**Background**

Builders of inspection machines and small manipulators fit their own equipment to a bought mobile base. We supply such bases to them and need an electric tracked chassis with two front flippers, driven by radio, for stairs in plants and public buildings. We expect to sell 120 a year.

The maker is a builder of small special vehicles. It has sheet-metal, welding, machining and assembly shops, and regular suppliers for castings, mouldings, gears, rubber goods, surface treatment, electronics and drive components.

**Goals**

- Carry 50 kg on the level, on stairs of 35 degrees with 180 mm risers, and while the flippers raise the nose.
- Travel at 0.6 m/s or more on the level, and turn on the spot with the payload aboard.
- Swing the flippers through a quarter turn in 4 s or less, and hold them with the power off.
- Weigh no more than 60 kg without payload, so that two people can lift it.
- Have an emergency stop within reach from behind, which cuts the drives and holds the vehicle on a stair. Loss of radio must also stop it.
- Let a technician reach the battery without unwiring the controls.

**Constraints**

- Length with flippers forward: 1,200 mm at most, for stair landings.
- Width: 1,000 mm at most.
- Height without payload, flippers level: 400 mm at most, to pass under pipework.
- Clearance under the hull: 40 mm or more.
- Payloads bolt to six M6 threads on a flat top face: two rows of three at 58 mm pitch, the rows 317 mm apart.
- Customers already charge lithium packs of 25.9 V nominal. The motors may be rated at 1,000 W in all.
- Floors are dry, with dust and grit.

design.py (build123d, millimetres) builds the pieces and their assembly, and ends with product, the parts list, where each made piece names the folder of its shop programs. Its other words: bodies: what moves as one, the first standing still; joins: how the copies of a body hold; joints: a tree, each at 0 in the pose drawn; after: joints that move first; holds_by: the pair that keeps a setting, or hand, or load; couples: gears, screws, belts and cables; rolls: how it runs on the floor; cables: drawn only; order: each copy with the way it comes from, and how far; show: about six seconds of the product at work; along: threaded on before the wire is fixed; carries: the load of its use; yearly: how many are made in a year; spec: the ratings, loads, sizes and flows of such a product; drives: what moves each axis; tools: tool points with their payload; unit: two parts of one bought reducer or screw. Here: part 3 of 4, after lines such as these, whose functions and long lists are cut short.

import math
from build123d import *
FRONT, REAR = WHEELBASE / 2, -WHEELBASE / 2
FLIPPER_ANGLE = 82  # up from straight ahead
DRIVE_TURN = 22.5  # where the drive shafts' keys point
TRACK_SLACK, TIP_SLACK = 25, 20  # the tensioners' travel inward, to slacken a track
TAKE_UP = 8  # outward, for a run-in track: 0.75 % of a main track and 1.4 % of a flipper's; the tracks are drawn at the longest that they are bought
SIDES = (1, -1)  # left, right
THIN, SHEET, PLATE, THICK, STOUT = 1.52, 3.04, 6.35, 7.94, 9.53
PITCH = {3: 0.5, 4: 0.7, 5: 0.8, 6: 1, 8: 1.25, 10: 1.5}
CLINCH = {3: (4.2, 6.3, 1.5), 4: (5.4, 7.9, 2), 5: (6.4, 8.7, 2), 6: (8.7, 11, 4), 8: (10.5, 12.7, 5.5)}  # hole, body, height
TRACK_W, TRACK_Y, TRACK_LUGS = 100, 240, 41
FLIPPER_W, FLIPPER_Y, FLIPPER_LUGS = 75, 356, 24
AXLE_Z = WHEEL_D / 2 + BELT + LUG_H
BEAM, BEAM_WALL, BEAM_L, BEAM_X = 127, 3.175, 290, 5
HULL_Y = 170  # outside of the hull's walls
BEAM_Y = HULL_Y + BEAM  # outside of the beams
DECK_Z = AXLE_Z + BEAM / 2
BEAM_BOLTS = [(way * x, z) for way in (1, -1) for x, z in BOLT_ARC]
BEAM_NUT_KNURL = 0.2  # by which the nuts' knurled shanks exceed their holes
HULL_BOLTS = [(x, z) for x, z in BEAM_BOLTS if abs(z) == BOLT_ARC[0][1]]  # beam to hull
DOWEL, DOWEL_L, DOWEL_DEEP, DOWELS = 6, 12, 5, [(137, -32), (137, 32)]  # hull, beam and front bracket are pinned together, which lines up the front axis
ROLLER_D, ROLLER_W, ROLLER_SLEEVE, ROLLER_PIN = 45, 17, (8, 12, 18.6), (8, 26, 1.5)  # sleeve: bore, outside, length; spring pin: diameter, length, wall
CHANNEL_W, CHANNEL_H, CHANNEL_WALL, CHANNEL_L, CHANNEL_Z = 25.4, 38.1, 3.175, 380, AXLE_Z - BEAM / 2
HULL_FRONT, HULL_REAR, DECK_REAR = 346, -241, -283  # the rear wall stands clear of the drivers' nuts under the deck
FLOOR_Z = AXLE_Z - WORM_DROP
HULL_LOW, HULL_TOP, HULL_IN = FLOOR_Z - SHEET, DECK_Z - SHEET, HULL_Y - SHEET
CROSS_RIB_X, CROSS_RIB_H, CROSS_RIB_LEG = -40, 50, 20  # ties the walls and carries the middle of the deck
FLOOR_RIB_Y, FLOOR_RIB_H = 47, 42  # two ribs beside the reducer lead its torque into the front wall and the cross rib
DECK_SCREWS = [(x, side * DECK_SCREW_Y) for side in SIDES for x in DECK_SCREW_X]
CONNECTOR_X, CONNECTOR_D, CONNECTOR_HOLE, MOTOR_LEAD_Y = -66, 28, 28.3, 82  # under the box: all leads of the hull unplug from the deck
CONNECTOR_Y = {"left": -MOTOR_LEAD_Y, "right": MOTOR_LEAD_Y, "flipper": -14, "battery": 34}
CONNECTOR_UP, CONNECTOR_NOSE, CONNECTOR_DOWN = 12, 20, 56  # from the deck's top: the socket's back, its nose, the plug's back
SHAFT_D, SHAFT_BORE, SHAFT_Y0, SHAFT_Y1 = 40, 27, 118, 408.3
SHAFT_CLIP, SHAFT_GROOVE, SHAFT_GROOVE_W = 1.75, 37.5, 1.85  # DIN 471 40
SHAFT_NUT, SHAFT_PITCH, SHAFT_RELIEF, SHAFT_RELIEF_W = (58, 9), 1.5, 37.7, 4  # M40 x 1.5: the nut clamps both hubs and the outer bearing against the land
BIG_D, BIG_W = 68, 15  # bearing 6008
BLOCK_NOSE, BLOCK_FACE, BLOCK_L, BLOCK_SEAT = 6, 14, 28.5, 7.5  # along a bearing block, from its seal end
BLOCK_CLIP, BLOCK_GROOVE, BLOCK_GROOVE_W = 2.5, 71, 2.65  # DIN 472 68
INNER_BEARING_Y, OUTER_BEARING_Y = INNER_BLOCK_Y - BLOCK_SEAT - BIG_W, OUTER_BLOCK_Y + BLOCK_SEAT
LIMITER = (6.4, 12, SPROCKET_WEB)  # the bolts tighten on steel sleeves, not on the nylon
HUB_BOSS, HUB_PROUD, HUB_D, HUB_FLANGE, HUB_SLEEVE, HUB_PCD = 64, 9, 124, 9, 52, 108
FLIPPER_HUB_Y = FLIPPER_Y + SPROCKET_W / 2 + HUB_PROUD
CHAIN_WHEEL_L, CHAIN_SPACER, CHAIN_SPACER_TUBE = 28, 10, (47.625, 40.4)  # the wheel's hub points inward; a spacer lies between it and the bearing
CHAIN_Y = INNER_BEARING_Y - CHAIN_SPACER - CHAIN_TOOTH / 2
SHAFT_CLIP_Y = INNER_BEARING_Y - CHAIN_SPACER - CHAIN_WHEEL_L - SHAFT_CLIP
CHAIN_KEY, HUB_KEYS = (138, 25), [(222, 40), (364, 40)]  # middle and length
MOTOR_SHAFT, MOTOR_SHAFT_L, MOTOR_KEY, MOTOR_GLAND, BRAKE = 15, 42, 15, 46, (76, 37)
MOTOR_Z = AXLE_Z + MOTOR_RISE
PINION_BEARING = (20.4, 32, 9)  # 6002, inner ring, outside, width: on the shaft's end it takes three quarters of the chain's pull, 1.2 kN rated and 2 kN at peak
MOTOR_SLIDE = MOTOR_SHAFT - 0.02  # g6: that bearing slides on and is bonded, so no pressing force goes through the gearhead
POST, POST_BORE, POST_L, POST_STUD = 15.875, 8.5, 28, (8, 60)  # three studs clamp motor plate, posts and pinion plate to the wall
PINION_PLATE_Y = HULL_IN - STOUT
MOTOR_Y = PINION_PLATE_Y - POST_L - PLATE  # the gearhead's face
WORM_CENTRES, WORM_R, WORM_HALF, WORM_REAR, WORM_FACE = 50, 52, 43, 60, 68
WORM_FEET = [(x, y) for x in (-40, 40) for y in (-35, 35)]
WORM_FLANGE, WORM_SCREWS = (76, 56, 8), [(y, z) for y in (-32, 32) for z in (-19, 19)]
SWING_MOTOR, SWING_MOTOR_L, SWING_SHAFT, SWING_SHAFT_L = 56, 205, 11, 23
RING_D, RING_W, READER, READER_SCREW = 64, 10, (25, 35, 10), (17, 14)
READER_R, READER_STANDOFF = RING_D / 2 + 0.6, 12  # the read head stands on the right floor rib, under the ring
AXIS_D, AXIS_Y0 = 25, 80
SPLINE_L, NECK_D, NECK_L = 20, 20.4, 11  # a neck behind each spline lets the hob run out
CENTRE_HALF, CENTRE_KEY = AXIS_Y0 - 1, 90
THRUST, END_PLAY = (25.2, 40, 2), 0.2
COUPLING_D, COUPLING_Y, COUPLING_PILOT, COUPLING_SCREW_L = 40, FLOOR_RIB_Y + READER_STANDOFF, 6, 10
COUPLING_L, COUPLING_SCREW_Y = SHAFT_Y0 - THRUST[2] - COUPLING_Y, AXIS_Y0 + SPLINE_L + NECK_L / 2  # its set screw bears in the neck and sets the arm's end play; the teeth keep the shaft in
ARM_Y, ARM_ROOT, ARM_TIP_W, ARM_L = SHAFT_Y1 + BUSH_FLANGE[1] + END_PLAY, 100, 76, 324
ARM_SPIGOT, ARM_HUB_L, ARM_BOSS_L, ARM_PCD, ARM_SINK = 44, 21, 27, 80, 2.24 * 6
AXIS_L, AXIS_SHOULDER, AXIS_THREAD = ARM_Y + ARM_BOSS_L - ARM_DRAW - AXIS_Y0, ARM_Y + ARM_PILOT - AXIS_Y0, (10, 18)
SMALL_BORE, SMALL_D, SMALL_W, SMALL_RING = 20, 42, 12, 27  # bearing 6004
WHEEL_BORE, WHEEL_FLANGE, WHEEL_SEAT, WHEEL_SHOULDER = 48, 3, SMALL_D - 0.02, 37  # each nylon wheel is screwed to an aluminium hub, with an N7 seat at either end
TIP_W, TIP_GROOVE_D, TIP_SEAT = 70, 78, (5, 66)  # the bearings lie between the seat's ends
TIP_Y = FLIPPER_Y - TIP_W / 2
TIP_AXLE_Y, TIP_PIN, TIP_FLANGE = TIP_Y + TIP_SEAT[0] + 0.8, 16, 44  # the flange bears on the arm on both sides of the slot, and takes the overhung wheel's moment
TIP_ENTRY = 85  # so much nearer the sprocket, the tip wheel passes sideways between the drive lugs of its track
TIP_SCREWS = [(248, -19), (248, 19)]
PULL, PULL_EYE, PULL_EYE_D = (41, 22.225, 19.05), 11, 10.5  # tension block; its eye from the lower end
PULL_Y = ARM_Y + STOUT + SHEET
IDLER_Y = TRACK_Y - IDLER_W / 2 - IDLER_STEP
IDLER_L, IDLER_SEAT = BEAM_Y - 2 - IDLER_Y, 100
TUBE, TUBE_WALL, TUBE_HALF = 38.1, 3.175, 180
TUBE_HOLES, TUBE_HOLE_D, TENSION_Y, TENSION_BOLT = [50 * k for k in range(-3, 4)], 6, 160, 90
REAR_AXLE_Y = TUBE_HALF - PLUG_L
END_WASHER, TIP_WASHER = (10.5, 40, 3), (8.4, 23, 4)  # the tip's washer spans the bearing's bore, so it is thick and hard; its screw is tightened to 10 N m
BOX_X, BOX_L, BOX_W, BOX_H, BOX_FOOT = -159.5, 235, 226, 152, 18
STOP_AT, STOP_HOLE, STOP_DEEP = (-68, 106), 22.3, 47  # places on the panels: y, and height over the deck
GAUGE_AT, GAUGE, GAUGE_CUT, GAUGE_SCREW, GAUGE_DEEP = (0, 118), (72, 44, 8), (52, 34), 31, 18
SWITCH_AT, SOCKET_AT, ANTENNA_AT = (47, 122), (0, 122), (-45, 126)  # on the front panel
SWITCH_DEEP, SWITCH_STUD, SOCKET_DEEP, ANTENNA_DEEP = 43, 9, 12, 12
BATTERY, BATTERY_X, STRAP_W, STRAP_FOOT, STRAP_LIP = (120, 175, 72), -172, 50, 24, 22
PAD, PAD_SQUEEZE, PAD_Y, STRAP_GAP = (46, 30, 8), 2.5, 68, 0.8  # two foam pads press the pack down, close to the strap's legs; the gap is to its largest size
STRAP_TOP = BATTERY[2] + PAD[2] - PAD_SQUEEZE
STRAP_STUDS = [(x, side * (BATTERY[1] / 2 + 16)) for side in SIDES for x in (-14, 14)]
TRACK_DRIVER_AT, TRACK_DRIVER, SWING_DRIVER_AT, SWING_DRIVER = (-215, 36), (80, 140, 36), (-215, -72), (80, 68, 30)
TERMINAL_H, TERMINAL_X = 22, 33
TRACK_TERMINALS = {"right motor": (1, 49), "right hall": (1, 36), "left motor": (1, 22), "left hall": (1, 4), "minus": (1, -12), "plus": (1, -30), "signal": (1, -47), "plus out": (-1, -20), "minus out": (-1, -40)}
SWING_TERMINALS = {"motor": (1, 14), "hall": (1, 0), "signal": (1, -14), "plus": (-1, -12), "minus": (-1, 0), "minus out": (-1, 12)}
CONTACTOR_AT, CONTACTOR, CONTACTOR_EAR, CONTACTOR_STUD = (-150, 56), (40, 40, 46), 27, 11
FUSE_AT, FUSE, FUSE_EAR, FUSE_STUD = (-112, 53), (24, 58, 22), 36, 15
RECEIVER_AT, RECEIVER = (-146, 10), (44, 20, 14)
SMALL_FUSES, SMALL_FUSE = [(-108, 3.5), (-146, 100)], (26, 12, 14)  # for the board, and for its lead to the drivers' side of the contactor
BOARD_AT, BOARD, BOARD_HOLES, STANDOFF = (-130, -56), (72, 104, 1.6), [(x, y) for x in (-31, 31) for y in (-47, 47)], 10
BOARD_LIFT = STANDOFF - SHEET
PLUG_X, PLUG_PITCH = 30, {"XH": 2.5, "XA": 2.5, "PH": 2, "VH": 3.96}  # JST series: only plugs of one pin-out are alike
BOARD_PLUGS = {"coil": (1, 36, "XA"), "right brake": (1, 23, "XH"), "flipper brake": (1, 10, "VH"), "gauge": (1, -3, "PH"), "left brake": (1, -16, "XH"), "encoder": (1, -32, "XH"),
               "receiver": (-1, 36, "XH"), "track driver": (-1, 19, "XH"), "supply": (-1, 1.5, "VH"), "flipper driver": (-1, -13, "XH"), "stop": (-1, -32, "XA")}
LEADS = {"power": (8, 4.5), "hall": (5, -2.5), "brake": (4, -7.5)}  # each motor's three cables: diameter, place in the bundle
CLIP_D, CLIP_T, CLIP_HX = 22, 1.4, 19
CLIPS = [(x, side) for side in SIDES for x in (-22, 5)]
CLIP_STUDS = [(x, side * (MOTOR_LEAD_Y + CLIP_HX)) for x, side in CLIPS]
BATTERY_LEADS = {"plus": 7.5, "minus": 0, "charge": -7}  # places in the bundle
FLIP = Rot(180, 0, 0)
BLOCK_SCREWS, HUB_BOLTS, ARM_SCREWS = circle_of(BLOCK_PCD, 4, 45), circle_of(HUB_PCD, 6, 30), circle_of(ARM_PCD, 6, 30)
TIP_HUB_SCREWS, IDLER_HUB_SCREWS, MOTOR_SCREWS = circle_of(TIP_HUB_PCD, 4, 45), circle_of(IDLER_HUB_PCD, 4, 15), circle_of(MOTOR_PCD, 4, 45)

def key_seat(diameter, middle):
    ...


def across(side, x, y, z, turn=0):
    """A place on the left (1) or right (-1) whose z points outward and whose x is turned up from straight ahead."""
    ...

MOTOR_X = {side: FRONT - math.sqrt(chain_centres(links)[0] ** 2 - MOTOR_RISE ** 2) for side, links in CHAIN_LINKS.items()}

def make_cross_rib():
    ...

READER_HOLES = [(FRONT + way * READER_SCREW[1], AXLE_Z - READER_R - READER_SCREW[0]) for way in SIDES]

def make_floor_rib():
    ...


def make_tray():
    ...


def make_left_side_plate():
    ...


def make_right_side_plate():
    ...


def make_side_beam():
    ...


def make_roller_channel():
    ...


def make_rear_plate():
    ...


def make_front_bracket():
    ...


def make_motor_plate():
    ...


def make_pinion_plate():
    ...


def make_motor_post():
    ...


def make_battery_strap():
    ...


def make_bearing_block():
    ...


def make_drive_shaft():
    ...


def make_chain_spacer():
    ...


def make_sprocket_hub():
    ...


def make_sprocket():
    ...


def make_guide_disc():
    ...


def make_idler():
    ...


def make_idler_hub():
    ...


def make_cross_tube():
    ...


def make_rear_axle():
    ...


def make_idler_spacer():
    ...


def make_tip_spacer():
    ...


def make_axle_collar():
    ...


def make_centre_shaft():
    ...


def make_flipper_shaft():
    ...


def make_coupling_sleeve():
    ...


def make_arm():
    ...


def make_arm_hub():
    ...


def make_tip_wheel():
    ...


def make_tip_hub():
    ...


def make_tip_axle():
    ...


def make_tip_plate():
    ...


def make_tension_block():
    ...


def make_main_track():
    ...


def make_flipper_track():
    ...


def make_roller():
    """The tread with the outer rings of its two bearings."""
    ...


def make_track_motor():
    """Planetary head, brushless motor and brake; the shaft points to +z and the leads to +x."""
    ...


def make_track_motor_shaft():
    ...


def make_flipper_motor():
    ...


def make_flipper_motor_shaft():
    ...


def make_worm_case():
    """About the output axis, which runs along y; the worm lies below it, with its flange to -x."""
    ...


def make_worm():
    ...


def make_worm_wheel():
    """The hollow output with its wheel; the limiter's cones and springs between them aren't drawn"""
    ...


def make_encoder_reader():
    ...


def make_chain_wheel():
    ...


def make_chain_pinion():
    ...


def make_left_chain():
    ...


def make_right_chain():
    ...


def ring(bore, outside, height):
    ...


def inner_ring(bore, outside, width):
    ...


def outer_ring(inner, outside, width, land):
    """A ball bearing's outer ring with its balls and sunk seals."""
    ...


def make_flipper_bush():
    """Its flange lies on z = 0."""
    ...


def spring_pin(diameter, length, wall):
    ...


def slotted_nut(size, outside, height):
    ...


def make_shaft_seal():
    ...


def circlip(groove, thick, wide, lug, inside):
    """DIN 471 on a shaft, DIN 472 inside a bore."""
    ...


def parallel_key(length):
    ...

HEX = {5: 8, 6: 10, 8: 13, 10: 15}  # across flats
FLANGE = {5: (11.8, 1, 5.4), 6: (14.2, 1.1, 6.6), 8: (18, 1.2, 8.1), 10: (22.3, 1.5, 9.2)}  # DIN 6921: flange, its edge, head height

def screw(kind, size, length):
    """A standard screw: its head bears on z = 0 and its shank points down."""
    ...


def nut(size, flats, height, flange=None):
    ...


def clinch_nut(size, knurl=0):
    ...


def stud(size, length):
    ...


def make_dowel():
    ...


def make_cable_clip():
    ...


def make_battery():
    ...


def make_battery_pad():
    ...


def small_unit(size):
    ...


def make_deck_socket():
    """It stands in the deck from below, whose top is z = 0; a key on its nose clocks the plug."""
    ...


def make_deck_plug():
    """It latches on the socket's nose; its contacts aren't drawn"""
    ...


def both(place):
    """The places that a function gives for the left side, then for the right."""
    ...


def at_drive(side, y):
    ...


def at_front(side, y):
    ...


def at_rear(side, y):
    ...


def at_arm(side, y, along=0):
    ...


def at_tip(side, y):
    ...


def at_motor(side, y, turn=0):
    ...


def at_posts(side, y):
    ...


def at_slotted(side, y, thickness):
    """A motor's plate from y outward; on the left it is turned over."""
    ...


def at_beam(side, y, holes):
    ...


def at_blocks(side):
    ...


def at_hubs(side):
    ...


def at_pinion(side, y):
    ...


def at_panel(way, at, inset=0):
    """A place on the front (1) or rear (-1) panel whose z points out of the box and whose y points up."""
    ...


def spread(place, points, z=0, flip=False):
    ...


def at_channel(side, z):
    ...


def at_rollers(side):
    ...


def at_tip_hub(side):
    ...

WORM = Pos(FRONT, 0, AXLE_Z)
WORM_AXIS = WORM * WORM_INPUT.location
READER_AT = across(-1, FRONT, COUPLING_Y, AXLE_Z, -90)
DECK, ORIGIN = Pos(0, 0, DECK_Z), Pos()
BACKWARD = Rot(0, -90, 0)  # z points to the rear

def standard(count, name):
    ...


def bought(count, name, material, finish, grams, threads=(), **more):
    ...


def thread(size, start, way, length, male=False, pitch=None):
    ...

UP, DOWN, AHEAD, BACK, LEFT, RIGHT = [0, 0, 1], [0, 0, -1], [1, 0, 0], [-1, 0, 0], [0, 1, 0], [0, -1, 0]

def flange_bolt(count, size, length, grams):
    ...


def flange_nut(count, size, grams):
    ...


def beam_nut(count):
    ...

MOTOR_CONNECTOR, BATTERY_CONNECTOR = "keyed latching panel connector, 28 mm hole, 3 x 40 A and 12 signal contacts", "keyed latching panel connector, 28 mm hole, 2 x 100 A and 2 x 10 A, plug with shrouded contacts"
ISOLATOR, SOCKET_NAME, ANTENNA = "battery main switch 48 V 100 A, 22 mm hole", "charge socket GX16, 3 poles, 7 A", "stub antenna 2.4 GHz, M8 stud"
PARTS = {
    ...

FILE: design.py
    "Main switch": bought(1, ISOLATOR, "PA6", "black plastic", 90, [thread(22, (0, 0, 0), UP, 12, True, 1.5)]),
    "Main switch nut": bought(1, ISOLATOR, "PA6", "black plastic", 3, [thread(22, (0, 0, 0), UP, 5, pitch=1.5)]),
    "Charge socket": bought(1, SOCKET_NAME, "zinc", "nickel", 12, [thread(16, (0, 0, 0), UP, 11, True, 1)]),
    "Charge socket nut": bought(1, SOCKET_NAME, "brass", "nickel", 1, [thread(16, (0, 0, 0), UP, 2, pitch=1)]),
    "Antenna": bought(1, ANTENNA, "ABS", "black plastic", 9, [thread(8, (0, 0, 0), DOWN, ANTENNA_DEEP, True)]),
    "Antenna nut": standard(1, "ISO4032 M8"),
    **{f"{name} {part}": bought(count, kind, "PA6", "black plastic", grams, threads) for name, count, kind in (("Motor", 3, MOTOR_CONNECTOR), ("Battery", 1, BATTERY_CONNECTOR))
       for part, grams, threads in (("socket", 25, [thread(CONNECTOR_D, (0, 0, 0), UP, CONNECTOR_UP, True, 1.5)]), ("socket nut", 3, [thread(CONNECTOR_D, (0, 0, 0), UP, 5, pitch=1.5)]), ("plug", 40, []))},
    "Cable clip": bought(4, "nylon P-clip 22 mm, 12 wide, M5, black", "PA6", "black plastic", 2),

    "Deck nut": standard(8, "CLINCH M6"),
    "Channel nut": standard(8, "CLINCH M6"),
    "Payload nut": standard(6, "CLINCH M6"),
    "Box nut": standard(4, "CLINCH M5"),
    "Unit nut": standard(12, "CLINCH M4"),
    "Panel nut": standard(8, "CLINCH M4"),
    "Panel foot nut": standard(4, "CLINCH M4"),
    "Inner beam nut": beam_nut(8),
    "Outer beam nut": beam_nut(16),
    "Post stud": standard(6, "STUD M{}x{}".format(*POST_STUD)),
    "Strap stud": standard(4, "STUD M6x16"),
    "Clip stud": standard(4, "STUD M5x12"),
    "Board standoff": standard(4, "STANDOFF M3x10"),
    "Reader standoff": standard(2, f"STANDOFF M3x{READER_STANDOFF}"),
    "Beam bolt": flange_bolt(8, 8, 16, 15.5),
    "Plate bolt": flange_bolt(16, 8, 20, 17.1),
    "Sprocket bolt": flange_bolt(12, 6, 25, 9.5),
    "Flipper sprocket bolt": flange_bolt(12, 6, 20, 8.4),
    "Tip axle bolt": flange_bolt(2, 10, 40, 38),
    "Motor plate nut": flange_nut(6, 8, 7.5),
    "Arm nut": flange_nut(12, 6, 3.8),
    "Strap nut": flange_nut(4, 6, 3.8),
    "Clip nut": flange_nut(4, 5, 2),
    "Tension bolt": standard(2, f"ISO4017 M8x{TENSION_BOLT}"),
    "Tension lock nut": standard(2, "ISO4032 M8"),
    "Tip tension bolt": standard(2, "ISO4762 M8x35"),
    "Channel screw": standard(8, "ISO4762 M6x12"),
    "Inner block screw": standard(8, "ISO4762 M6x12"),
    "Outer block screw": standard(8, "ISO4762 M6x16"),
    "Track motor screw": standard(8, "ISO4762 M5x16"),
    "Flipper motor screw": standard(4, "ISO4762 M5x16"),
    "Idler hub screw": standard(8, "ISO4762 M5x16"),
    "Tip hub screw": (8, {"bought": "ISO7380 M5x16", "finish": "blackened steel"}),
    "Reader screw": standard(2, "ISO4762 M3x16"),
    "Hub screw": standard(2, "ISO4762 M10x20"),
    "Tip wheel screw": standard(2, "ISO4762 M8x16"),
    "Deck screw": standard(8, "ISO4762 M6x12"),
    "Unit screw": standard(12, "ISO4762 M4x10"),
    "Panel foot screw": standard(4, "ISO7380 M4x8"),
    "Board screw": standard(4, "ISO4762 M3x6"),
    "Gauge screw": standard(2, "ISO4762 M3x6"),
    "Box screw": standard(4, "ISO4762 M5x8"),
    "Axle screw": standard(2, "ISO7380 M10x20"),
    "Worm case screw": standard(4, "ISO7380 M8x16"),
    "Tip plate screw": standard(4, "ISO7380 M6x12"),
    "Panel screw": standard(8, "ISO7380 M4x8"),
    "Arm screw": standard(12, "ISO10642 M6x35"),
    "Pinion set screw": standard(2, "ISO4026 M5x8"),
    "Coupling set screw": standard(2, f"ISO4026 M8x{COUPLING_SCREW_L}"),
    "Axle washer": bought(2, "large washer 10.5 x 40 x 3, zinc plated", "steel", "zinc steel", 27),
    "Hub washer": bought(2, "large washer 10.5 x 40 x 3, zinc plated", "steel", "zinc steel", 27),
    "Tip washer": bought(2, "hardened heavy washer M8, 8.4 x 23 x 4, zinc plated, DIN 6340", "hardened steel", "zinc steel", 11.3),
}
SIDE_NAME = {1: "left", -1: "right"}
TENSION_TURNS, TIP_TURNS = 360 * TRACK_SLACK / PITCH[8], 360 * TIP_SLACK / PITCH[8]


def every(*names):
    return [f"{name}-{k + 1}" for name in names for k in range(PARTS[name][0])]


def on(side, *names):
    """The copies of these pieces on one side: the left side has the first half of each."""
    halves = [(every(name), PARTS[name][0] // 2) for name in names]
    return [copy for copies, half in halves for copy in (copies[:half] if side > 0 else copies[half:])]


def one(side, name, k=0):
    return on(side, name)[k]


def chain_of(side):
    return f"{SIDE_NAME[side].capitalize()} chain-1"


def wall_of(side):
    return f"{SIDE_NAME[side].capitalize()} side plate-1"


def rollers_of(side):
    return {f"{SIDE_NAME[side]} roller {k + 1}": copy for k, copy in enumerate(on(side, "Roller"))}


def side_bodies(side):
    name = SIDE_NAME[side]
    return {
        f"{name} drive": on(side, "Drive shaft", "Drive bearing inner ring", "Flipper bush", "Shaft circlip", "Shaft nut", "Chain wheel key", "Hub key", "Chain spacer", "Chain wheel", "Sprocket hub",
                            "Sprocket", "Sprocket sleeve", "Guide disc", "Sprocket bolt", "Flipper sprocket bolt"),
        f"{name} motor shaft": on(side, "Track motor shaft", "Chain pinion", "Pinion set screw", "Pinion bearing inner ring"),
        f"{name} idler": on(side, "Idler", "Idler bearing outer ring", "Idler hub", "Idler hub screw"),
        f"{name} tip wheel": on(side, "Tip wheel", "Tip bearing outer ring", "Tip hub", "Tip hub screw"),
        **{body: [copy] for body, copy in rollers_of(side).items()},
        f"{name} tension bolt": on(side, "Tension bolt", "Tension lock nut"),
        f"{name} tip carriage": on(side, "Tip axle", "Tip bearing inner ring", "Tip spacer", "Tip washer", "Tip wheel screw", "Tension block", "Tip axle bolt"),
        f"{name} tip tension bolt": on(side, "Tip tension bolt"),
    }


def sleeves(side, k):
    """The steel sleeves of the main (0) or flipper (1) sprocket."""
    return on(side, "Sprocket sleeve")[k * len(HUB_BOLTS):(k + 1) * len(HUB_BOLTS)]


def side_joins(side):
    pressed = [(wall_of(side), "Deck nut", "Post stud"), (one(side, "Side beam"), "Inner beam nut", "Outer beam nut", "Channel nut", "Inner dowel", "Outer dowel"), (one(side, "Roller channel"), "Roller pin"),
               (one(side, "Bearing block"), "Shaft seal"), (one(side, "Drive shaft"), "Flipper bush"),
               (one(side, "Idler hub"), "Idler bearing outer ring"), (one(side, "Tip hub"), "Tip bearing outer ring")]
    return [*[[copy, host, "weld"] for copy in (wall_of(side), one(side, "Floor rib")) for host in ("Tray-1", "Cross rib-1")],  # TIG fillets
            *[[copy, host, "press"] for host, *names in pressed for copy in on(side, *names)],
            *[[sleeve, pin, "press"] for sleeve, pin in zip(on(side, "Roller sleeve"), on(side, "Roller pin"))],
            *[[copy, one(side, "Sprocket", k), "press"] for k in (0, 1) for copy in sleeves(side, k)],
            [one(side, "Drive bearing inner ring"), one(side, "Drive shaft"), "press"],
            [one(side, "Pinion bearing inner ring"), one(side, "Track motor shaft"), "glue"],  # medium-strength retaining compound, flush with the shaft's end
            [one(side, "Shaft circlip"), one(side, "Drive shaft"), "snap"], *[[one(side, "Block circlip", k), one(side, "Bearing block", k), "snap"] for k in (0, 1)]]


def hinge(name, on_body, place, axis=LEFT):
    return {"name": name, "type": "hinge", "on": on_body, "moves": name, "at": list(place.position), "axis": axis}

def side_joints(side):
    name, along = SIDE_NAME[side], ways(side)[2]
    bolt = lambda joint, turns: {**joint, "type": "screw", "pitch": PITCH[8], "range": [0, turns]}  # backed off from here; it also screws in by the take-up
    return [hinge(f"{name} drive", "frame", at_front(side, TRACK_Y)), hinge(f"{name} motor shaft", "frame", at_motor(side, MOTOR_Y)),
            hinge(f"{name} idler", "idler carriage", at_rear(side, TRACK_Y)), bolt(hinge(f"{name} tension bolt", "idler carriage", at_rear(side, TENSION_Y), BACK), TENSION_TURNS),
            {"name": f"{name} tip tension", "type": "slide", "on": "flippers", "moves": f"{name} tip carriage", "at": list(at_tip(side, ARM_Y).position), "axis": along, "range": [-TIP_SLACK, TAKE_UP],
             "after": {f"{name} tip tension bolt": TIP_TURNS}, "holds_by": [one(side, "Tip axle"), one(side, "Arm")]},
            hinge(f"{name} tip wheel", f"{name} tip carriage", at_tip(side, FLIPPER_Y)),
            *[hinge(body, "frame", place) for body, place in zip(rollers_of(side), at_rollers(side))],
            {**bolt(hinge(f"{name} tip tension bolt", f"{name} tip carriage", at_tip(side, PULL_Y + PULL[2] / 2), along), TIP_TURNS), "comes_out": True}]


def side_couples(side):
    name = SIDE_NAME[side]
    return [{"follows": f"{name} motor shaft", "drive": f"{name} drive", "between": on(side, "Chain pinion", "Chain wheel"), "belt": chain_of(side)},
            {"follows": f"{name} idler", "drive": f"{name} drive", "between": [one(side, "Idler"), one(side, "Sprocket")], "belt": one(side, "Main track")},
            *[{"follows": body, "drive": f"{name} drive", "between": [copy, one(side, "Sprocket")], "belt": one(side, "Main track")} for body, copy in rollers_of(side).items()],
            # The tip wheel also turns on its arm as the flipper swings; only the track's share is given
            {"follows": f"{name} tip wheel", "drive": f"{name} drive", "between": [one(side, "Tip wheel"), one(side, "Sprocket", 1)], "belt": one(side, "Flipper track")}]


# ================================================================ order of assembly
def put(copies, way=None, travel=0):
    return {"put": [copies] if isinstance(copies, str) else copies, **({"from": list(way), "travel": travel} if way else {})}


def in_hull(copies, *moves):
    """A step whose pieces are lowered into the open hull and then moved to their place."""
    return {"put": copies, "path": [*[[travel * v for v in way] for way, travel in moves], [0, 0, DECK_Z]]}


def group(name, steps, way, travel):
    return [{"group": name, "steps": steps}, put("@" + name, way, travel)]


def looped(copy):
    """A chain is laid round its wheels and closed by its link."""
    return {"put": [copy], "in_place": "wound"}  # a track is endless, and is worked over its slackened wheels


def ways(side):
    """Outward, inward, along the arm, and the way the drive shaft's keys point."""
    slope = lambda angle: [math.cos(math.radians(angle)), 0, math.sin(math.radians(angle))]
    return [0, side, 0], [0, -side, 0], slope(FLIPPER_ANGLE), slope(DRIVE_TURN)


def bearing(side, name, k):
    return [one(side, f"{name} bearing outer ring", k), one(side, f"{name} bearing inner ring", k)]


def wall_steps(side):
    """The nuts and studs are pressed into each side plate before it is welded on."""
    out = ways(side)[0]
    return group(f"{SIDE_NAME[side]} wall", [put(wall_of(side)), put(on(side, "Deck nut"), DOWN, 10), put(on(side, "Post stud"), out, POST_STUD[1] + 5)], out, 70)


def hull_side_steps(side):
    name, (out, inward, _, keyward) = SIDE_NAME[side], ways(side)
    in_beam = lambda copies, way: [{"put": some, "path": [[10 * v for v in way], [end * BEAM_L, 0, 0]]} for some, end in ((copies[:len(copies) // 2], 1), (copies[len(copies) // 2:], -1))]
    return [
        *group(f"{name} beam", [
            put(one(side, "Side beam")), *in_beam(on(side, "Inner beam nut"), out), *in_beam(on(side, "Outer beam nut"), inward), *in_beam(on(side, "Channel nut")[::-1], UP),
            put(on(side, "Inner dowel"), inward, 15), put(on(side, "Outer dowel"), out, 15), put(one(side, "Roller channel"), DOWN, 20), put(on(side, "Channel screw"), DOWN, 55),
            put(on(side, "Roller", "Roller sleeve"), DOWN, 45), put(on(side, "Roller pin"), out, 30)], out, 30),
        in_hull(on(side, "Beam bolt"), (inward, 80)),
        # Built on the bench: the shaft's land enters the seal, and the bearing is pressed on by its inner ring, up to that land.
        *group(f"{name} drive shaft", [
            put(one(side, "Drive shaft")), put(one(side, "Flipper bush"), out, 25),
            *group(f"{name} inner block", [put(one(side, "Bearing block")), put(one(side, "Shaft seal"), out, 15)], inward, 75), put(bearing(side, "Drive", 0), inward, 65),
            put(one(side, "Block circlip"), inward, 50)], out, 100),
        in_hull(on(side, "Inner block screw"), (inward, 50)), in_hull(on(side, "Chain spacer"), (inward, 60)),
        in_hull(on(side, "Chain wheel key"), (keyward, 12), (inward, 60)), in_hull(on(side, "Chain wheel"), (inward, 60)), in_hull(on(side, "Shaft circlip"), (inward, 30)),
    ]


def motor_steps(side):
    name, (out, inward, _, _) = SIDE_NAME[side], ways(side)
    radial = Plane(at_pinion(side, 0)).x_dir
    return [
        in_hull(on(side, "Pinion plate"), (inward, 60)), in_hull(on(side, "Motor post"), (inward, 50)),
        {"group": f"{name} motor", "steps": [put(on(side, "Track motor", "Track motor shaft")), put(one(side, "Motor plate"), out, 50), put(on(side, "Track motor screw"), out, 25),
                                             put(one(side, "Chain pinion"), out, 45), put(one(side, "Pinion set screw"), tuple(radial), 20), put(bearing(side, "Pinion", 0), out, 15)]},
        in_hull([f"@{name} motor"], (inward, 30)),
        in_hull(on(side, "Motor plate nut")[:2], (inward, 20), (BACK, 10)), in_hull(on(side, "Motor plate nut")[2:], (inward, 20)), looped(chain_of(side)),
    ]


def sprocket_steps(side, k, way):
    """The main (0) or flipper (1) sprocket goes on its hub from this way."""
    wheel = group(f"{SIDE_NAME[side]} sprocket {k + 1}", [put(one(side, "Sprocket", k)), put(sleeves(side, k), way, 15)], way, 80)
    return [put(one(side, "Sprocket hub", k)), *wheel]


def main_sprocket_steps(side):
    name, (out, inward, _, keyward) = SIDE_NAME[side], ways(side)
    return [put(one(side, "Hub key"), keyward, 12),
            *group(f"{name} main sprocket", [*sprocket_steps(side, 0, inward), put(one(side, "Guide disc"), inward, 20), put(on(side, "Sprocket bolt"), inward, 35)], out, 230)]


def wheel_steps(side, wheel, way):
    """The bearings of an idler or tip wheel are pressed into its hub, one from each end; the hub enters the wheel from this way."""
    out, inward = ways(side)[:2]
    hub = [put(one(side, f"{wheel} hub")), put(bearing(side, wheel, 1), out, 25), put(one(side, f"{wheel} spacer"), inward, 100), put(bearing(side, wheel, 0), inward, 25)]
    return [*group(f"{SIDE_NAME[side]} {wheel.lower()} hub", hub, way, 110), put(on(side, f"{wheel} hub screw"), way, 25)]


def idler_steps(side):
    name, (out, inward, _, _) = SIDE_NAME[side], ways(side)
    return [
        put(one(side, "Rear axle"), out, 55),
        *group(f"{name} idler", [put(one(side, "Idler")), *wheel_steps(side, "Idler", inward)], out, 130),
        put(one(side, "Axle collar"), out, 25),
        *group(f"{name} tensioner", [put(one(side, "Tension bolt")), put(one(side, "Tension lock nut"), AHEAD, TENSION_BOLT)], BACK, TENSION_BOLT),
    ]


def outer_steps(side):
    name, (out, inward, along, keyward) = SIDE_NAME[side], ways(side)
    return [
        looped(one(side, "Main track")),
        put(one(side, "Rear plate"), out, 20), put(on(side, "Plate bolt")[4:], out, 30), put(one(side, "Axle washer"), out, 10), put(one(side, "Axle screw"), out, 30),
        *group(f"{name} bracket", [put(one(side, "Bearing block", 1)), put(bearing(side, "Drive", 1), out, 30), put(one(side, "Block circlip", 1), out, 15), put(one(side, "Front bracket"), out, 25),
                                   put(on(side, "Outer block screw"), out, 25)], out, 135),
        put(on(side, "Plate bolt")[:4], out, 30), put(one(side, "Hub key", 1), keyward, 12),
        *group(f"{name} flipper sprocket", [*sprocket_steps(side, 1, out), put(on(side, "Flipper sprocket bolt"), out, 35)], out, 110),
        put(one(side, "Shaft nut"), out, 15),
        put(one(side, "Flipper shaft"), out, AXIS_L), put(one(side, "Coupling set screw"), along, 20),
        # The track goes on the sprocket first. The tip wheel enters it where the loop is wide, and is held while the arm slides onto spline and tip axle.
        looped(one(side, "Flipper track")),
        {"group": f"{name} tip", "steps": [
            put(one(side, "Tip axle")),
            *group(f"{name} tip wheel", [put(one(side, "Tip wheel")), *wheel_steps(side, "Tip", out)], inward, 75),
            put(one(side, "Tip washer"), inward, 15), put(one(side, "Tip wheel screw"), inward, 30)]},
        {"put": [f"@{name} tip"], "path": [[-TIP_ENTRY * v for v in along], [100 * v for v in out]]},
        *group(f"{name} arm", [
            put(one(side, "Arm")), put(one(side, "Arm hub"), out, 15), put(on(side, "Arm screw"), inward, 45), put(on(side, "Arm nut"), out, 25),
            put(one(side, "Tip plate"), out, 10), put(on(side, "Tip plate screw"), out, 20)], out, 40),
        put(one(side, "Hub washer"), out, 10), put(one(side, "Hub screw"), out, 35),
        put(one(side, "Tension block"), out, 30), put(one(side, "Tip axle bolt"), out, 50), put(one(side, "Tip tension bolt"), along, 55),
    ]


def panel_nuts(way, side):
    return on(side, "Panel nut")[:2] if way > 0 else on(side, "Panel nut")[2:]


def each_side(function):
    return [item for side in SIDES for item in function(side)]


# Every screw in a turning part, on a motor or on a tensioner takes medium thread locker; in nylon, a grade made for plastics.
ORDER = [
    put("Tray-1"), put(every("Clip stud", "Strap stud"), DOWN, 20), *wall_steps(1), put("Cross rib-1", RIGHT, 350), put("Floor rib-1", UP, 50),
    *group("right floor rib", [put("Floor rib-2"), put(every("Reader standoff"), LEFT, 15)], UP, 50), *wall_steps(-1),
    in_hull(["Encoder reader-1"], (RIGHT, 10)), in_hull(every("Reader screw"), (RIGHT, 25)),
    *each_side(hull_side_steps),
    *group("flipper drive", [
        put(every("Worm case", "Worm", "Worm wheel")), *group("centre shaft", [put("Centre shaft-1"), put("Coupling key-1", ways(1)[2], 12)], RIGHT, 150),
        *[put(on(side, small), ways(side)[0], 25) for side in SIDES for small in ("Coupling sleeve", "Thrust washer")], put("Encoder ring-1", RIGHT, 65),
        put(every("Flipper motor", "Flipper motor shaft"), BACK, 35), put(every("Flipper motor screw"), BACK, 25)], UP, 150),
    put(every("Worm case screw"), DOWN, 25),
    put(every("Cable clip"), UP, 150), put(every("Clip nut"), UP, 150),
    *motor_steps(-1), *motor_steps(1), *each_side(main_sprocket_steps),
    *group("idlers", [put("Cross tube-1"), *each_side(idler_steps)], BACK, 150),
    *each_side(outer_steps),
    put("Battery-1", UP, 150), *group("strap", [put("Battery strap-1"), put(every("Battery pad"), DOWN, 10)], UP, 150), put(every("Strap nut"), UP, 20),
    # The four plugs are latched on while the deck is held over the hull, and the battery's is the last; for service, the deck lifts off with its box shut.
    *group("deck", [
        put("Deck-1"), put(every("Unit nut", "Box nut", "Panel foot nut", "Payload nut", "Board standoff"), DOWN, 15),
        put(every("Motor socket", "Battery socket"), DOWN, 20), put(every("Motor socket nut", "Battery socket nut"), UP, 15),
        put(every("Track driver", "Flipper driver", "Contactor", "Fuse holder", "Control fuse holder", "Radio receiver"), UP, 20),
        *group("control board", [put("Control board-1"), put("Watchdog relay-1", UP, 20)], UP, 20), put(every("Unit screw", "Board screw"), UP, 20),
        put(every("Motor plug", "Battery plug"), DOWN, 20)], UP, 100),
    put(every("Deck screw"), UP, 20),
    # The panels are screwed to the deck and wired; the cover carries no lead, so it lifts off alone.
    *group("rear panel", [
        put("Rear panel-1"), *[put(panel_nuts(-1, side), [0, -side, 0], 10) for side in SIDES], put(every("Stop button body", "Stop button head"), BACK, 20), put("Stop button nut-1", AHEAD, 20),
        put("Stop button contacts-1", AHEAD, 10), put("Charge gauge-1", BACK, 25), put(every("Gauge screw"), AHEAD, 15)], BACK, 60),
    *group("front panel", [
        put("Front panel-1"), *[put(panel_nuts(1, side), [0, -side, 0], 10) for side in SIDES], put(every("Main switch", "Charge socket"), BACK, 35),
        put(every("Main switch nut", "Charge socket nut"), AHEAD, 35), put("Antenna-1", AHEAD, 20), put("Antenna nut-1", BACK, 20)], AHEAD, 60),
    put(every("Panel foot screw"), UP, 15),
    put("Box cover-1", UP, BOX_H), *[put(on(side, "Panel screw"), [0, side, 0], 15) for side in SIDES],
    put(every("Box screw"), UP, 20),
]


# ================================================================ cables
BEND = 3.6  # a cable's bend radius, in diameters
HEAVY, LIGHT, FINE = 6.5, 1.6, 1.4  # single wires of 10, 0.5 and 0.25 mm2
TWIN, SIGNAL, COAX = 4, 3, 2  # twin cable (0.75 mm2 for charging, 0.34 at the board's plugs, 0.22 for the gauge), three-core signal cable, antenna lead
TRACK_CONTROL, SWING_CONTROL = 4.5, 3.5  # the drivers' control cables, seven and four cores of 0.14 mm2
CLIP_Z, BATTERY_LEAD_Z, ENCODER_LEAD_X = FLOOR_Z + CLIP_D / 2 + CLIP_T, FLOOR_Z + 40, 7


def cable(d, colour, *corners):
    """A cable that runs straight from corner to corner and is bent round each."""
    points = [Vector(c) for c in corners]
    runs = [(b - a).normalized() for a, b in zip(points, points[1:])]
    way = [(points[0], runs[0])]
    for corner, before, after in zip(points[1:], runs, runs[1:]):
        back = BEND * d * math.tan(math.radians(before.get_angle(after)) / 2)
        way += [(corner - before * back, before), (corner + after * back, after)]
    return {"d": d, "finish": f"{colour} rubber", "through": [["frame", list(at), list(run)] for at, run in [*way, (points[-1], runs[-1])]]}


def over(start, height, end):
    """The corners of an arch in the box, at a height over the deck."""
    return [(*start[:2], DECK_Z + height), (*end[:2], DECK_Z + height), end]


def arch(d, colour, start, height, end):
    return cable(d, colour, start, *over(start, height, end))


def to_panel(start, end):
    """The corners from a lead that stands upright to a fitting on a panel."""
    return [(*start[:2], end[2]), end]


def terminal(driver, name):
    at, terminals = (TRACK_DRIVER_AT, TRACK_TERMINALS) if driver == "track" else (SWING_DRIVER_AT, SWING_TERMINALS)
    return at[0] + terminals[name][0] * TERMINAL_X, at[1] + terminals[name][1], DECK_Z + TERMINAL_H + 2


def plug(name, pin=0):
    way, y, series = BOARD_PLUGS[name]
    return BOARD_AT[0] + way * PLUG_X, BOARD_AT[1] + y + pin * PLUG_PITCH[series], DECK_Z + BOARD_LIFT + BOARD[2]


def in_deck(name, y, x=0):
    """Where a lead leaves a connector: its plug, below, and its socket, above."""
    return [(CONNECTOR_X + x, CONNECTOR_Y[name] + y, DECK_Z + z) for z in (-CONNECTOR_DOWN, CONNECTOR_UP)]


def to_deck(d, colour, name, y, *corners, x=0):
    """A lead in the hull that rises from its last corner's height into a plug."""
    end = in_deck(name, y, x)[0]
    return cable(d, colour, *corners, (*end[:2], corners[-1][2]), end)


def motor_cables(name, route, heights):
    """Power, Hall and brake cable of a motor, below and above the deck; route gives the first corners for a place across the hull."""
    driver, prefix = ("flipper", "") if name == "flipper" else ("track", f"{name} ")
    ends = terminal(driver, f"{prefix}motor"), terminal(driver, f"{prefix}hall"), plug(f"{name} brake")
    return [lead for (d, y), colour, height, end in zip(LEADS.values(), ("black", "grey", "blue"), heights, ends)
            for lead in (to_deck(d, colour, name, y, *route(CONNECTOR_Y[name] + y)), arch(d, colour, in_deck(name, y)[1], height, end))]


def track_route(side):
    return lambda y: [(MOTOR_X[side], y, MOTOR_Z - MOTOR_GLAND), (MOTOR_X[side], y, CLIP_Z)]


def flipper_route(y):
    return [(FRONT - WORM_FACE - SWING_MOTOR_L, y, AXLE_Z - WORM_CENTRES)]


def from_battery(d, colour, name):
    return to_deck(d, colour, "battery", BATTERY_LEADS[name], (BATTERY_X + BATTERY[0] / 2, CONNECTOR_Y["battery"] + BATTERY_LEADS[name], BATTERY_LEAD_Z))


def behind(fitting, start, height, way):
    """The corners from an upright lead to the back of a fitting on the front (1) or rear (-1) panel."""
    return [*over(start, height, (fitting[0] - way * 20, *fitting[1:]))[:2], fitting]


PLUS, MINUS, CHARGE = [in_deck("battery", y)[1] for y in BATTERY_LEADS.values()]
FUSE_IN, FUSE_OUT = [(FUSE_AT[0], FUSE_AT[1] + way * FUSE_STUD, DECK_Z + FUSE[2] + 6) for way in SIDES]
(BOARD_FUSE_IN, BOARD_FUSE_OUT), (BUS_FUSE_IN, BUS_FUSE_OUT) = [[(x + way * 8, y, DECK_Z + SMALL_FUSE[2]) for way in SIDES] for x, y in SMALL_FUSES]
CONTACTOR_IN, CONTACTOR_OUT = [(CONTACTOR_AT[0] + way * CONTACTOR_STUD, CONTACTOR_AT[1], DECK_Z + CONTACTOR[2] + 6) for way in SIDES]
COIL = (CONTACTOR_AT[0], CONTACTOR_AT[1] - 13, DECK_Z + CONTACTOR[2])
SWITCH_IN, SWITCH_OUT = [tuple((at_panel(1, SWITCH_AT, THIN) * Pos(way * SWITCH_STUD, 0, -SWITCH_DEEP)).position) for way in (-1, 1)]
SOCKET_BACK, ANTENNA_BACK = tuple(at_panel(1, SOCKET_AT, THIN + SOCKET_DEEP).position), tuple(at_panel(1, ANTENNA_AT, ANTENNA_DEEP).position)
STOP_BACK, GAUGE_BACK = tuple(at_panel(-1, STOP_AT, STOP_DEEP).position), tuple(at_panel(-1, GAUGE_AT, GAUGE_DEEP).position)
RECEIVER_OUT, RECEIVER_AERIAL = [(RECEIVER_AT[0] + way * 14, RECEIVER_AT[1], DECK_Z + RECEIVER[2]) for way in (-1, 1)]
GROUND, GROUND_BEND = terminal("flipper", "minus out"), (SWING_DRIVER_AT[0] + TERMINAL_X, SWING_DRIVER_AT[1] + 28, DECK_Z + 38)
READER_BACK = (FRONT - READER[1] / 2, -COUPLING_Y - READER[2] / 2, AXLE_Z - READER_R - 6)
CABLES = [
    from_battery(HEAVY, "red", "plus"), arch(HEAVY, "red", PLUS, 52, FUSE_IN),
    cable(HEAVY, "red", FUSE_OUT, *to_panel(FUSE_OUT, SWITCH_IN)),
    cable(HEAVY, "red", CONTACTOR_IN, *to_panel(CONTACTOR_IN, SWITCH_OUT)),
    arch(HEAVY, "red", CONTACTOR_OUT, 84, terminal("track", "plus")),
    arch(HEAVY, "red", terminal("track", "plus out"), 74, terminal("flipper", "plus")),
    from_battery(HEAVY, "black", "minus"), arch(HEAVY, "black", MINUS, 50, terminal("track", "minus")),
    arch(HEAVY, "black", terminal("track", "minus out"), 62, terminal("flipper", "minus")),
    arch(LIGHT, "red", tuple(Vector(CONTACTOR_IN) - (0, 4)), 62, BOARD_FUSE_IN),
    arch(LIGHT, "red", BOARD_FUSE_OUT, 22, plug("supply", 1)),
    cable(LIGHT, "black", GROUND, (*GROUND[:2], DECK_Z + 38), GROUND_BEND, (*plug("supply")[:2], DECK_Z + 38), plug("supply")),
    arch(LIGHT, "orange", tuple(Vector(CONTACTOR_OUT) + (0, 4)), 62, BUS_FUSE_IN),
    arch(LIGHT, "orange", BUS_FUSE_OUT, 94, plug("supply", -1)),
    from_battery(TWIN, "red", "charge"), cable(TWIN, "red", CHARGE, *over(CHARGE, 70, (SOCKET_BACK[0] - 40, *SOCKET_BACK[1:])), SOCKET_BACK),
    *motor_cables("left", track_route(1), (62, 66, 28)),
    *motor_cables("right", track_route(-1), (56, 56, 28)),
    *motor_cables("flipper", flipper_route, (74, 74, 28)),
    to_deck(SIGNAL, "grey", "flipper", -2.5, READER_BACK, (CROSS_RIB_X - 12, *READER_BACK[1:]), x=ENCODER_LEAD_X),
    arch(SIGNAL, "grey", in_deck("flipper", -2.5, ENCODER_LEAD_X)[1], 30, plug("encoder")),
    arch(TWIN, "blue", plug("coil"), 62, COIL),
    arch(TRACK_CONTROL, "green", plug("track driver"), 42, terminal("track", "signal")),
    arch(SWING_CONTROL, "green", plug("flipper driver"), 42, terminal("flipper", "signal")),
    *[arch(FINE, colour, plug("receiver", pin), 26 - 3 * pin, tuple(Vector(RECEIVER_OUT) - (0, pin * PLUG_PITCH["XH"]))) for pin, colour in ((1, "red"), (0, "white"), (-1, "black"))],
    cable(TWIN, "yellow", plug("stop"), *behind(STOP_BACK, plug("stop"), STOP_AT[1], -1)),
    cable(TWIN, "red", plug("gauge"), *behind(GAUGE_BACK, plug("gauge"), GAUGE_AT[1], -1)),
    cable(COAX, "black", RECEIVER_AERIAL, *behind(ANTENNA_BACK, RECEIVER_AERIAL, ANTENNA_AT[1], 1)),
]

if __name__ == "__main__":
    beam, channel, rear_plate, bracket, floor_rib = make_side_beam(), make_roller_channel(), make_rear_plate(), make_front_bracket(), make_floor_rib()
    block, drive_shaft, hub, sprocket, guide_disc, chain_spacer = make_bearing_block(), make_drive_shaft(), make_sprocket_hub(), make_sprocket(), make_guide_disc(), make_chain_spacer()
    idler, idler_hub, rear_axle, idler_spacer, collar = make_idler(), make_idler_hub(), make_rear_axle(), make_idler_spacer(), make_axle_collar()
    half_shaft, coupling, arm, arm_hub = make_flipper_shaft(), make_coupling_sleeve(), make_arm(), make_arm_hub()
    tip_wheel, tip_hub, tip_axle, tip_spacer, tip_plate, pull = make_tip_wheel(), make_tip_hub(), make_tip_axle(), make_tip_spacer(), make_tip_plate(), make_tension_block()
    main_track, flipper_track, roller, roller_sleeve, roller_pin = make_main_track(), make_flipper_track(), make_roller(), ring(*ROLLER_SLEEVE), spring_pin(*ROLLER_PIN)
    motor, motor_shaft, pinion, wheel = make_track_motor(), make_track_motor_shaft(), make_chain_pinion(), make_chain_wheel()
    motor_plate, pinion_plate, post = make_motor_plate(), make_pinion_plate(), make_motor_post()
    big_inner, big_outer, seal, bush = inner_ring(SHAFT_D, 50, BIG_W), outer_ring(50, BIG_D, BIG_W, 60), make_shaft_seal(), make_flipper_bush()
    small_inner, small_outer = inner_ring(SMALL_BORE, SMALL_RING, SMALL_W), outer_ring(SMALL_RING, SMALL_D, SMALL_W, 35)
    pinion_inner, pinion_outer = inner_ring(MOTOR_SHAFT, PINION_BEARING[0], PINION_BEARING[2]), outer_ring(*PINION_BEARING, 27)
    shaft_clip, block_clip, shaft_nut = circlip(SHAFT_GROOVE, SHAFT_CLIP, 4.4, 6, False), circlip(BLOCK_GROOVE, BLOCK_CLIP, 6.1, 7.8, True), slotted_nut(SHAFT_D, *SHAFT_NUT)
    chain_key, hub_key, dowel, limiter = parallel_key(CHAIN_KEY[1]), parallel_key(HUB_KEYS[0][1]), make_dowel(), ring(*LIMITER)
    thrust, end_washer, tip_washer, clip, pad = ring(*THRUST), ring(*END_WASHER), ring(*TIP_WASHER), make_cable_clip(), make_battery_pad()
    standoff, reader_standoff, small_fuse = ring(3, CLINCH[3][0], STANDOFF), ring(3, CLINCH[3][0], READER_STANDOFF), small_unit(SMALL_FUSE)
    deck_socket, deck_plug, socket_nut = make_deck_socket(), make_deck_plug(), nut(CONNECTOR_D, 32, 5)
    clinch = {**{size: clinch_nut(size) for size in (4, 5, 6)}, 8: clinch_nut(8, BEAM_NUT_KNURL)}
    post_stud, m6_stud, m5_stud, m8_nut = stud(*POST_STUD), stud(6, 16), stud(5, 12), nut(8, HEX[8], 6.8)
    flanged = {size: nut(size, HEX[size], size, FLANGE[size]) for size in (5, 6, 8)}
    bolt = {(size, length): screw("DIN6921", size, length) for size, length in ((6, 20), (6, 25), (8, 16), (8, 20), (10, 40))}
    socket = {(size, length): screw("ISO4762", size, length) for size, length in ((3, 6), (3, 16), (4, 10), (5, 8), (5, 16), (6, 12), (6, 16), (8, 16), (8, 35), (10, 20))}
    button = {(size, length): screw("ISO7380", size, length) for size, length in ((4, 8), (5, 16), (6, 12), (8, 16), (10, 20))}
    arm_screw, coupling_screw, pinion_screw = screw("ISO10642", 6, 35), screw("ISO4026", 8, COUPLING_SCREW_L), screw("ISO4026", 5, 8)
    tension_bolt = screw("ISO4017", 8, TENSION_BOLT)

    assembly = Compound(children=[
        ORIGIN * make_tray(),  # Tray-1
        ORIGIN * make_left_side_plate(),  # Left side plate-1
        ORIGIN * make_right_side_plate(),  # Right side plate-1
        Pos(CROSS_RIB_X, 0) * make_cross_rib(),  # Cross rib-1
        *[Pos(0, y) * floor_rib for y in (FLOOR_RIB_Y + SHEET, -FLOOR_RIB_Y)],  # Floor rib
        *[across(-1, x, FLOOR_RIB_Y, z) * reader_standoff for x, z in READER_HOLES],  # Reader standoff
        *[p * clinch[6] for p in spread(ORIGIN, DECK_SCREWS, HULL_TOP - SHEET, True)],  # Deck nut
        *[p * FLIP * post_stud for p in both(lambda s: at_posts(s, HULL_Y))],  # Post stud
        *[p * m6_stud for p in spread(Pos(BATTERY_X, 0), STRAP_STUDS, HULL_LOW)],  # Strap stud
        *[p * m5_stud for p in spread(ORIGIN, CLIP_STUDS, HULL_LOW)],  # Clip stud
        *[Pos(BEAM_X, s * (HULL_Y + BEAM / 2), AXLE_Z) * beam for s in SIDES],  # Side beam
        *[p * clinch[8] for p in both(lambda s: at_beam(s, HULL_Y + BEAM_WALL, HULL_BOLTS))],  # Inner beam nut
        *[p * FLIP * clinch[8] for p in both(lambda s: at_beam(s, BEAM_Y - BEAM_WALL, BEAM_BOLTS))],  # Outer beam nut
        *[p * FLIP * bolt[8, 16] for p in both(lambda s: at_beam(s, HULL_IN, HULL_BOLTS))],  # Beam bolt
        *[p * FLIP * dowel for p in both(lambda s: at_beam(s, HULL_IN + DOWEL_L, DOWELS))],  # Inner dowel
        *[p * FLIP * dowel for p in both(lambda s: at_beam(s, BEAM_Y + DOWEL_DEEP - 1, DOWELS))],  # Outer dowel
        *[Pos(0, s * TRACK_Y, CHANNEL_Z) * channel for s in SIDES],  # Roller channel
        *[p * clinch[6] for p in both(lambda s: at_channel(s, BEAM_WALL))],  # Channel nut
        *[p * FLIP * socket[6, 12] for p in both(lambda s: at_channel(s, -CHANNEL_WALL))],  # Channel screw
        *[p * roller for p in both(at_rollers)],  # Roller
        *[p * Pos(0, 0, -ROLLER_SLEEVE[2] / 2) * roller_sleeve for p in both(at_rollers)],  # Roller sleeve
        *[p * roller_pin for p in both(at_rollers)],  # Roller pin
        *[at_rear(s, BEAM_Y) * rear_plate for s in SIDES],  # Rear plate
        *[at_front(s, BEAM_Y) * bracket for s in SIDES],  # Front bracket
        *[p * bolt[8, 20] for p in both(lambda s: at_beam(s, BEAM_Y + THICK, BEAM_BOLTS))],  # Plate bolt
        *[p * block for p in both(at_blocks)],  # Bearing block
        *[at_front(s, y) * big_outer for s in SIDES for y in (INNER_BEARING_Y, OUTER_BEARING_Y)],  # Drive bearing outer ring
        *[at_front(s, y) * big_inner for s in SIDES for y in (INNER_BEARING_Y, OUTER_BEARING_Y)],  # Drive bearing inner ring
        *[p * Pos(0, 0, BLOCK_SEAT + BIG_W) * block_clip for p in both(at_blocks)],  # Block circlip
        *[at_blocks(s)[0] * seal for s in SIDES],  # Shaft seal
        *[p * socket[6, 12] for p in both(lambda s: spread(at_blocks(s)[0], BLOCK_SCREWS, BLOCK_FACE + SHEET))],  # Inner block screw
        *[p * socket[6, 16] for p in both(lambda s: spread(at_blocks(s)[1], BLOCK_SCREWS, BLOCK_FACE + THICK))],  # Outer block screw
        *[at_drive(s, SHAFT_Y0) * drive_shaft for s in SIDES],  # Drive shaft
        *[at_drive(s, SHAFT_Y1) * bush for s in SIDES],  # Flipper bush
        *[at_drive(s, FLIPPER_HUB_Y) * shaft_nut for s in SIDES],  # Shaft nut
        *[at_drive(s, SHAFT_CLIP_Y) * shaft_clip for s in SIDES],  # Shaft circlip
        *[at_drive(s, 0) * key_seat(SHAFT_D, CHAIN_KEY[0]).location * chain_key for s in SIDES],  # Chain wheel key
        *[at_drive(s, 0) * key_seat(SHAFT_D, y).location * hub_key for s in SIDES for y, _ in HUB_KEYS],  # Hub key
        *[at_drive(s, INNER_BEARING_Y - CHAIN_SPACER) * chain_spacer for s in SIDES],  # Chain spacer
        *[at_drive(s, CHAIN_Y) * FLIP * wheel for s in SIDES],  # Chain wheel
        *[p * hub for p in both(at_hubs)],  # Sprocket hub
        *[p * Pos(0, 0, HUB_PROUD) * sprocket for p in both(at_hubs)],  # Sprocket
        *[at_hubs(s)[0] * Pos(0, 0, HUB_PROUD - SHEET) * guide_disc for s in SIDES],  # Guide disc
        *[q * limiter for p in both(at_hubs) for q in spread(p, HUB_BOLTS, HUB_PROUD)],  # Sprocket sleeve
        *[p * bolt[6, 25] for p in both(lambda s: spread(at_hubs(s)[0], HUB_BOLTS, HUB_PROUD - SHEET, True))],  # Sprocket bolt
        *[p * bolt[6, 20] for p in both(lambda s: spread(at_hubs(s)[1], HUB_BOLTS, HUB_PROUD, True))],  # Flipper sprocket bolt
        *[at_slotted(s, PINION_PLATE_Y, STOUT) * pinion_plate for s in SIDES],  # Pinion plate
        *[p * post for p in both(lambda s: at_posts(s, MOTOR_Y + PLATE))],  # Motor post
        *[at_slotted(s, MOTOR_Y, PLATE) * motor_plate for s in SIDES],  # Motor plate
        *[p * FLIP * flanged[8] for p in both(lambda s: at_posts(s, MOTOR_Y))],  # Motor plate nut
        *[at_motor(s, MOTOR_Y, -90) * motor for s in SIDES],  # Track motor
        *[at_pinion(s, MOTOR_Y) * motor_shaft for s in SIDES],  # Track motor shaft
        *[p * socket[5, 16] for p in both(lambda s: spread(at_motor(s, MOTOR_Y), MOTOR_SCREWS, PLATE))],  # Track motor screw
        *[at_pinion(s, CHAIN_Y) * FLIP * pinion for s in SIDES],  # Chain pinion
        *[at_pinion(s, CHAIN_Y - 12.5) * Pos(MOTOR_SLIDE / 2 + 2 + 8, 0) * Rot(0, 90, 0) * pinion_screw for s in SIDES],  # Pinion set screw
        *[at_motor(s, MOTOR_Y + MOTOR_SHAFT_L) * FLIP * pinion_outer for s in SIDES],  # Pinion bearing outer ring
        *[at_motor(s, MOTOR_Y + MOTOR_SHAFT_L) * FLIP * pinion_inner for s in SIDES],  # Pinion bearing inner ring
        across(-1, FRONT, -CHAIN_Y, AXLE_Z) * make_left_chain(),  # Left chain-1
        across(-1, FRONT, CHAIN_Y, AXLE_Z) * make_right_chain(),  # Right chain-1
        *[across(-1, FRONT, -s * TRACK_Y, AXLE_Z) * main_track for s in SIDES],  # Main track
        Pos(REAR, 0, AXLE_Z) * make_cross_tube(),  # Cross tube-1
        *[at_rear(s, REAR_AXLE_Y) * rear_axle for s in SIDES],  # Rear axle

        *[Pos(HULL_REAR - TENSION_BOLT, s * TENSION_Y, AXLE_Z) * BACKWARD * tension_bolt for s in SIDES],  # Tension bolt
        *[Pos(REAR - TUBE / 2, s * TENSION_Y, AXLE_Z) * BACKWARD * m8_nut for s in SIDES],  # Tension lock nut
        *[at_rear(s, IDLER_Y) * idler for s in SIDES],  # Idler
        *[at_rear(s, IDLER_Y + z) * small_outer for s in SIDES for z in (0, IDLER_SEAT - SMALL_W)],  # Idler bearing outer ring
        *[at_rear(s, IDLER_Y + z) * small_inner for s in SIDES for z in (0, IDLER_SEAT - SMALL_W)],  # Idler bearing inner ring
        *[at_rear(s, IDLER_Y + SMALL_W) * idler_spacer for s in SIDES],  # Idler spacer
        *[at_rear(s, IDLER_Y - WHEEL_FLANGE) * idler_hub for s in SIDES],  # Idler hub
        *[p * socket[5, 16] for p in both(lambda s: spread(at_rear(s, IDLER_Y), IDLER_HUB_SCREWS, -WHEEL_FLANGE, True))],  # Idler hub screw
        *[at_rear(s, IDLER_Y + IDLER_SEAT) * collar for s in SIDES],  # Axle collar
        *[at_rear(s, BEAM_Y + THICK) * end_washer for s in SIDES],  # Axle washer
        *[at_rear(s, BEAM_Y + THICK + END_WASHER[2]) * button[10, 20] for s in SIDES],  # Axle screw
        WORM * make_worm_case(),  # Worm case-1
        WORM_AXIS * make_worm(),  # Worm-1
        at_arm(1, 0) * make_worm_wheel(),  # Worm wheel-1
        *[p * button[8, 16] for p in spread(Pos(FRONT, 0), WORM_FEET, HULL_LOW, True)],  # Worm case screw
        WORM_AXIS * make_flipper_motor(),  # Flipper motor-1
        WORM_AXIS * make_flipper_motor_shaft(),  # Flipper motor shaft-1
        *[p * socket[5, 16] for p in spread(WORM_AXIS, WORM_SCREWS, -WORM_FLANGE[2], True)],  # Flipper motor screw
        at_arm(-1, COUPLING_Y) * ring(COUPLING_D + 0.06, RING_D, RING_W),  # Encoder ring-1
        READER_AT * make_encoder_reader(),  # Encoder reader-1
        *[READER_AT * Pos(READER_R + READER_SCREW[0], way * READER_SCREW[1], READER[2]) * socket[3, 16] for way in SIDES],  # Reader screw
        at_arm(1, 0) * make_centre_shaft(),  # Centre shaft-1
        at_arm(1, 0) * key_seat(AXIS_D, 0).location * parallel_key(CENTRE_KEY),  # Coupling key-1
        *[at_arm(s, COUPLING_Y) * coupling for s in SIDES],  # Coupling sleeve
        *[at_arm(s, COUPLING_SCREW_Y, NECK_D / 2 + COUPLING_SCREW_L) * Rot(0, 90, 0) * coupling_screw for s in SIDES],  # Coupling set screw
        *[at_arm(s, AXIS_Y0) * half_shaft for s in SIDES],  # Flipper shaft
        *[at_arm(s, COUPLING_Y + COUPLING_L) * thrust for s in SIDES],  # Thrust washer
        *[at_arm(s, ARM_Y) * arm for s in SIDES],  # Arm
        *[at_arm(s, ARM_Y) * arm_hub for s in SIDES],  # Arm hub
        *[p * arm_screw for p in both(lambda s: spread(at_arm(s, ARM_Y), ARM_SCREWS, 0, True))],  # Arm screw
        *[p * flanged[6] for p in both(lambda s: spread(at_arm(s, ARM_Y), ARM_SCREWS, ARM_HUB_L))],  # Arm nut
        *[at_arm(s, ARM_Y + ARM_BOSS_L) * end_washer for s in SIDES],  # Hub washer
        *[at_arm(s, ARM_Y + ARM_BOSS_L + END_WASHER[2]) * socket[10, 20] for s in SIDES],  # Hub screw
        *[at_arm(s, ARM_Y + STOUT) * tip_plate for s in SIDES],  # Tip plate
        *[p * button[6, 12] for p in both(lambda s: spread(at_arm(s, PULL_Y), TIP_SCREWS))],  # Tip plate screw
        *[at_tip(s, PULL_Y) * pull for s in SIDES],  # Tension block
        *[at_tip(s, PULL_Y + PULL[2]) * bolt[10, 40] for s in SIDES],  # Tip axle bolt
        *[at_arm(s, PULL_Y + PULL[2] / 2, ARM_L) * Rot(0, 90, 0) * socket[8, 35] for s in SIDES],  # Tip tension bolt
        *[at_tip(s, TIP_AXLE_Y) * tip_axle for s in SIDES],  # Tip axle
        *[at_tip(s, TIP_Y) * tip_wheel for s in SIDES],  # Tip wheel
        *[at_tip(s, TIP_Y + z) * small_outer for s in SIDES for z in (TIP_SEAT[0], TIP_SEAT[1] - SMALL_W)],  # Tip bearing outer ring
        *[at_tip(s, TIP_Y + z) * small_inner for s in SIDES for z in (TIP_SEAT[0], TIP_SEAT[1] - SMALL_W)],  # Tip bearing inner ring
        *[at_tip(s, TIP_Y + TIP_SEAT[0] + SMALL_W) * tip_spacer for s in SIDES],  # Tip spacer
        *[at_tip_hub(s) * tip_hub for s in SIDES],  # Tip hub
        *[p * button[5, 16] for p in both(lambda s: spread(at_tip_hub(s), TIP_HUB_SCREWS, 0, True))],  # Tip hub screw
        *[at_tip(s, TIP_Y + TIP_SEAT[0] - TIP_WASHER[2]) * tip_washer for s in SIDES],  # Tip washer
        *[at_tip(s, TIP_Y + TIP_SEAT[0] - TIP_WASHER[2]) * FLIP * socket[8, 16] for s in SIDES],  # Tip wheel screw
        *[across(-1, FRONT, -s * FLIPPER_Y, AXLE_Z, FLIPPER_ANGLE) * flipper_track for s in SIDES],  # Flipper track
        Pos(BATTERY_X, 0, FLOOR_Z) * make_battery(),  # Battery-1
        Pos(BATTERY_X, 0, FLOOR_Z) * make_battery_strap(),  # Battery strap-1
        *[Pos(BATTERY_X, s * PAD_Y, FLOOR_Z + STRAP_TOP) * pad for s in SIDES],  # Battery pad
        *[p * flanged[6] for p in spread(Pos(BATTERY_X, 0), STRAP_STUDS, FLOOR_Z + THIN)],  # Strap nut
        *[Pos(x, s * MOTOR_LEAD_Y, FLOOR_Z) * Rot(0, 0, 90 * s) * clip for x, s in CLIPS],  # Cable clip
        *[p * flanged[5] for p in spread(ORIGIN, CLIP_STUDS, FLOOR_Z + 2 * CLIP_T)],  # Clip nut
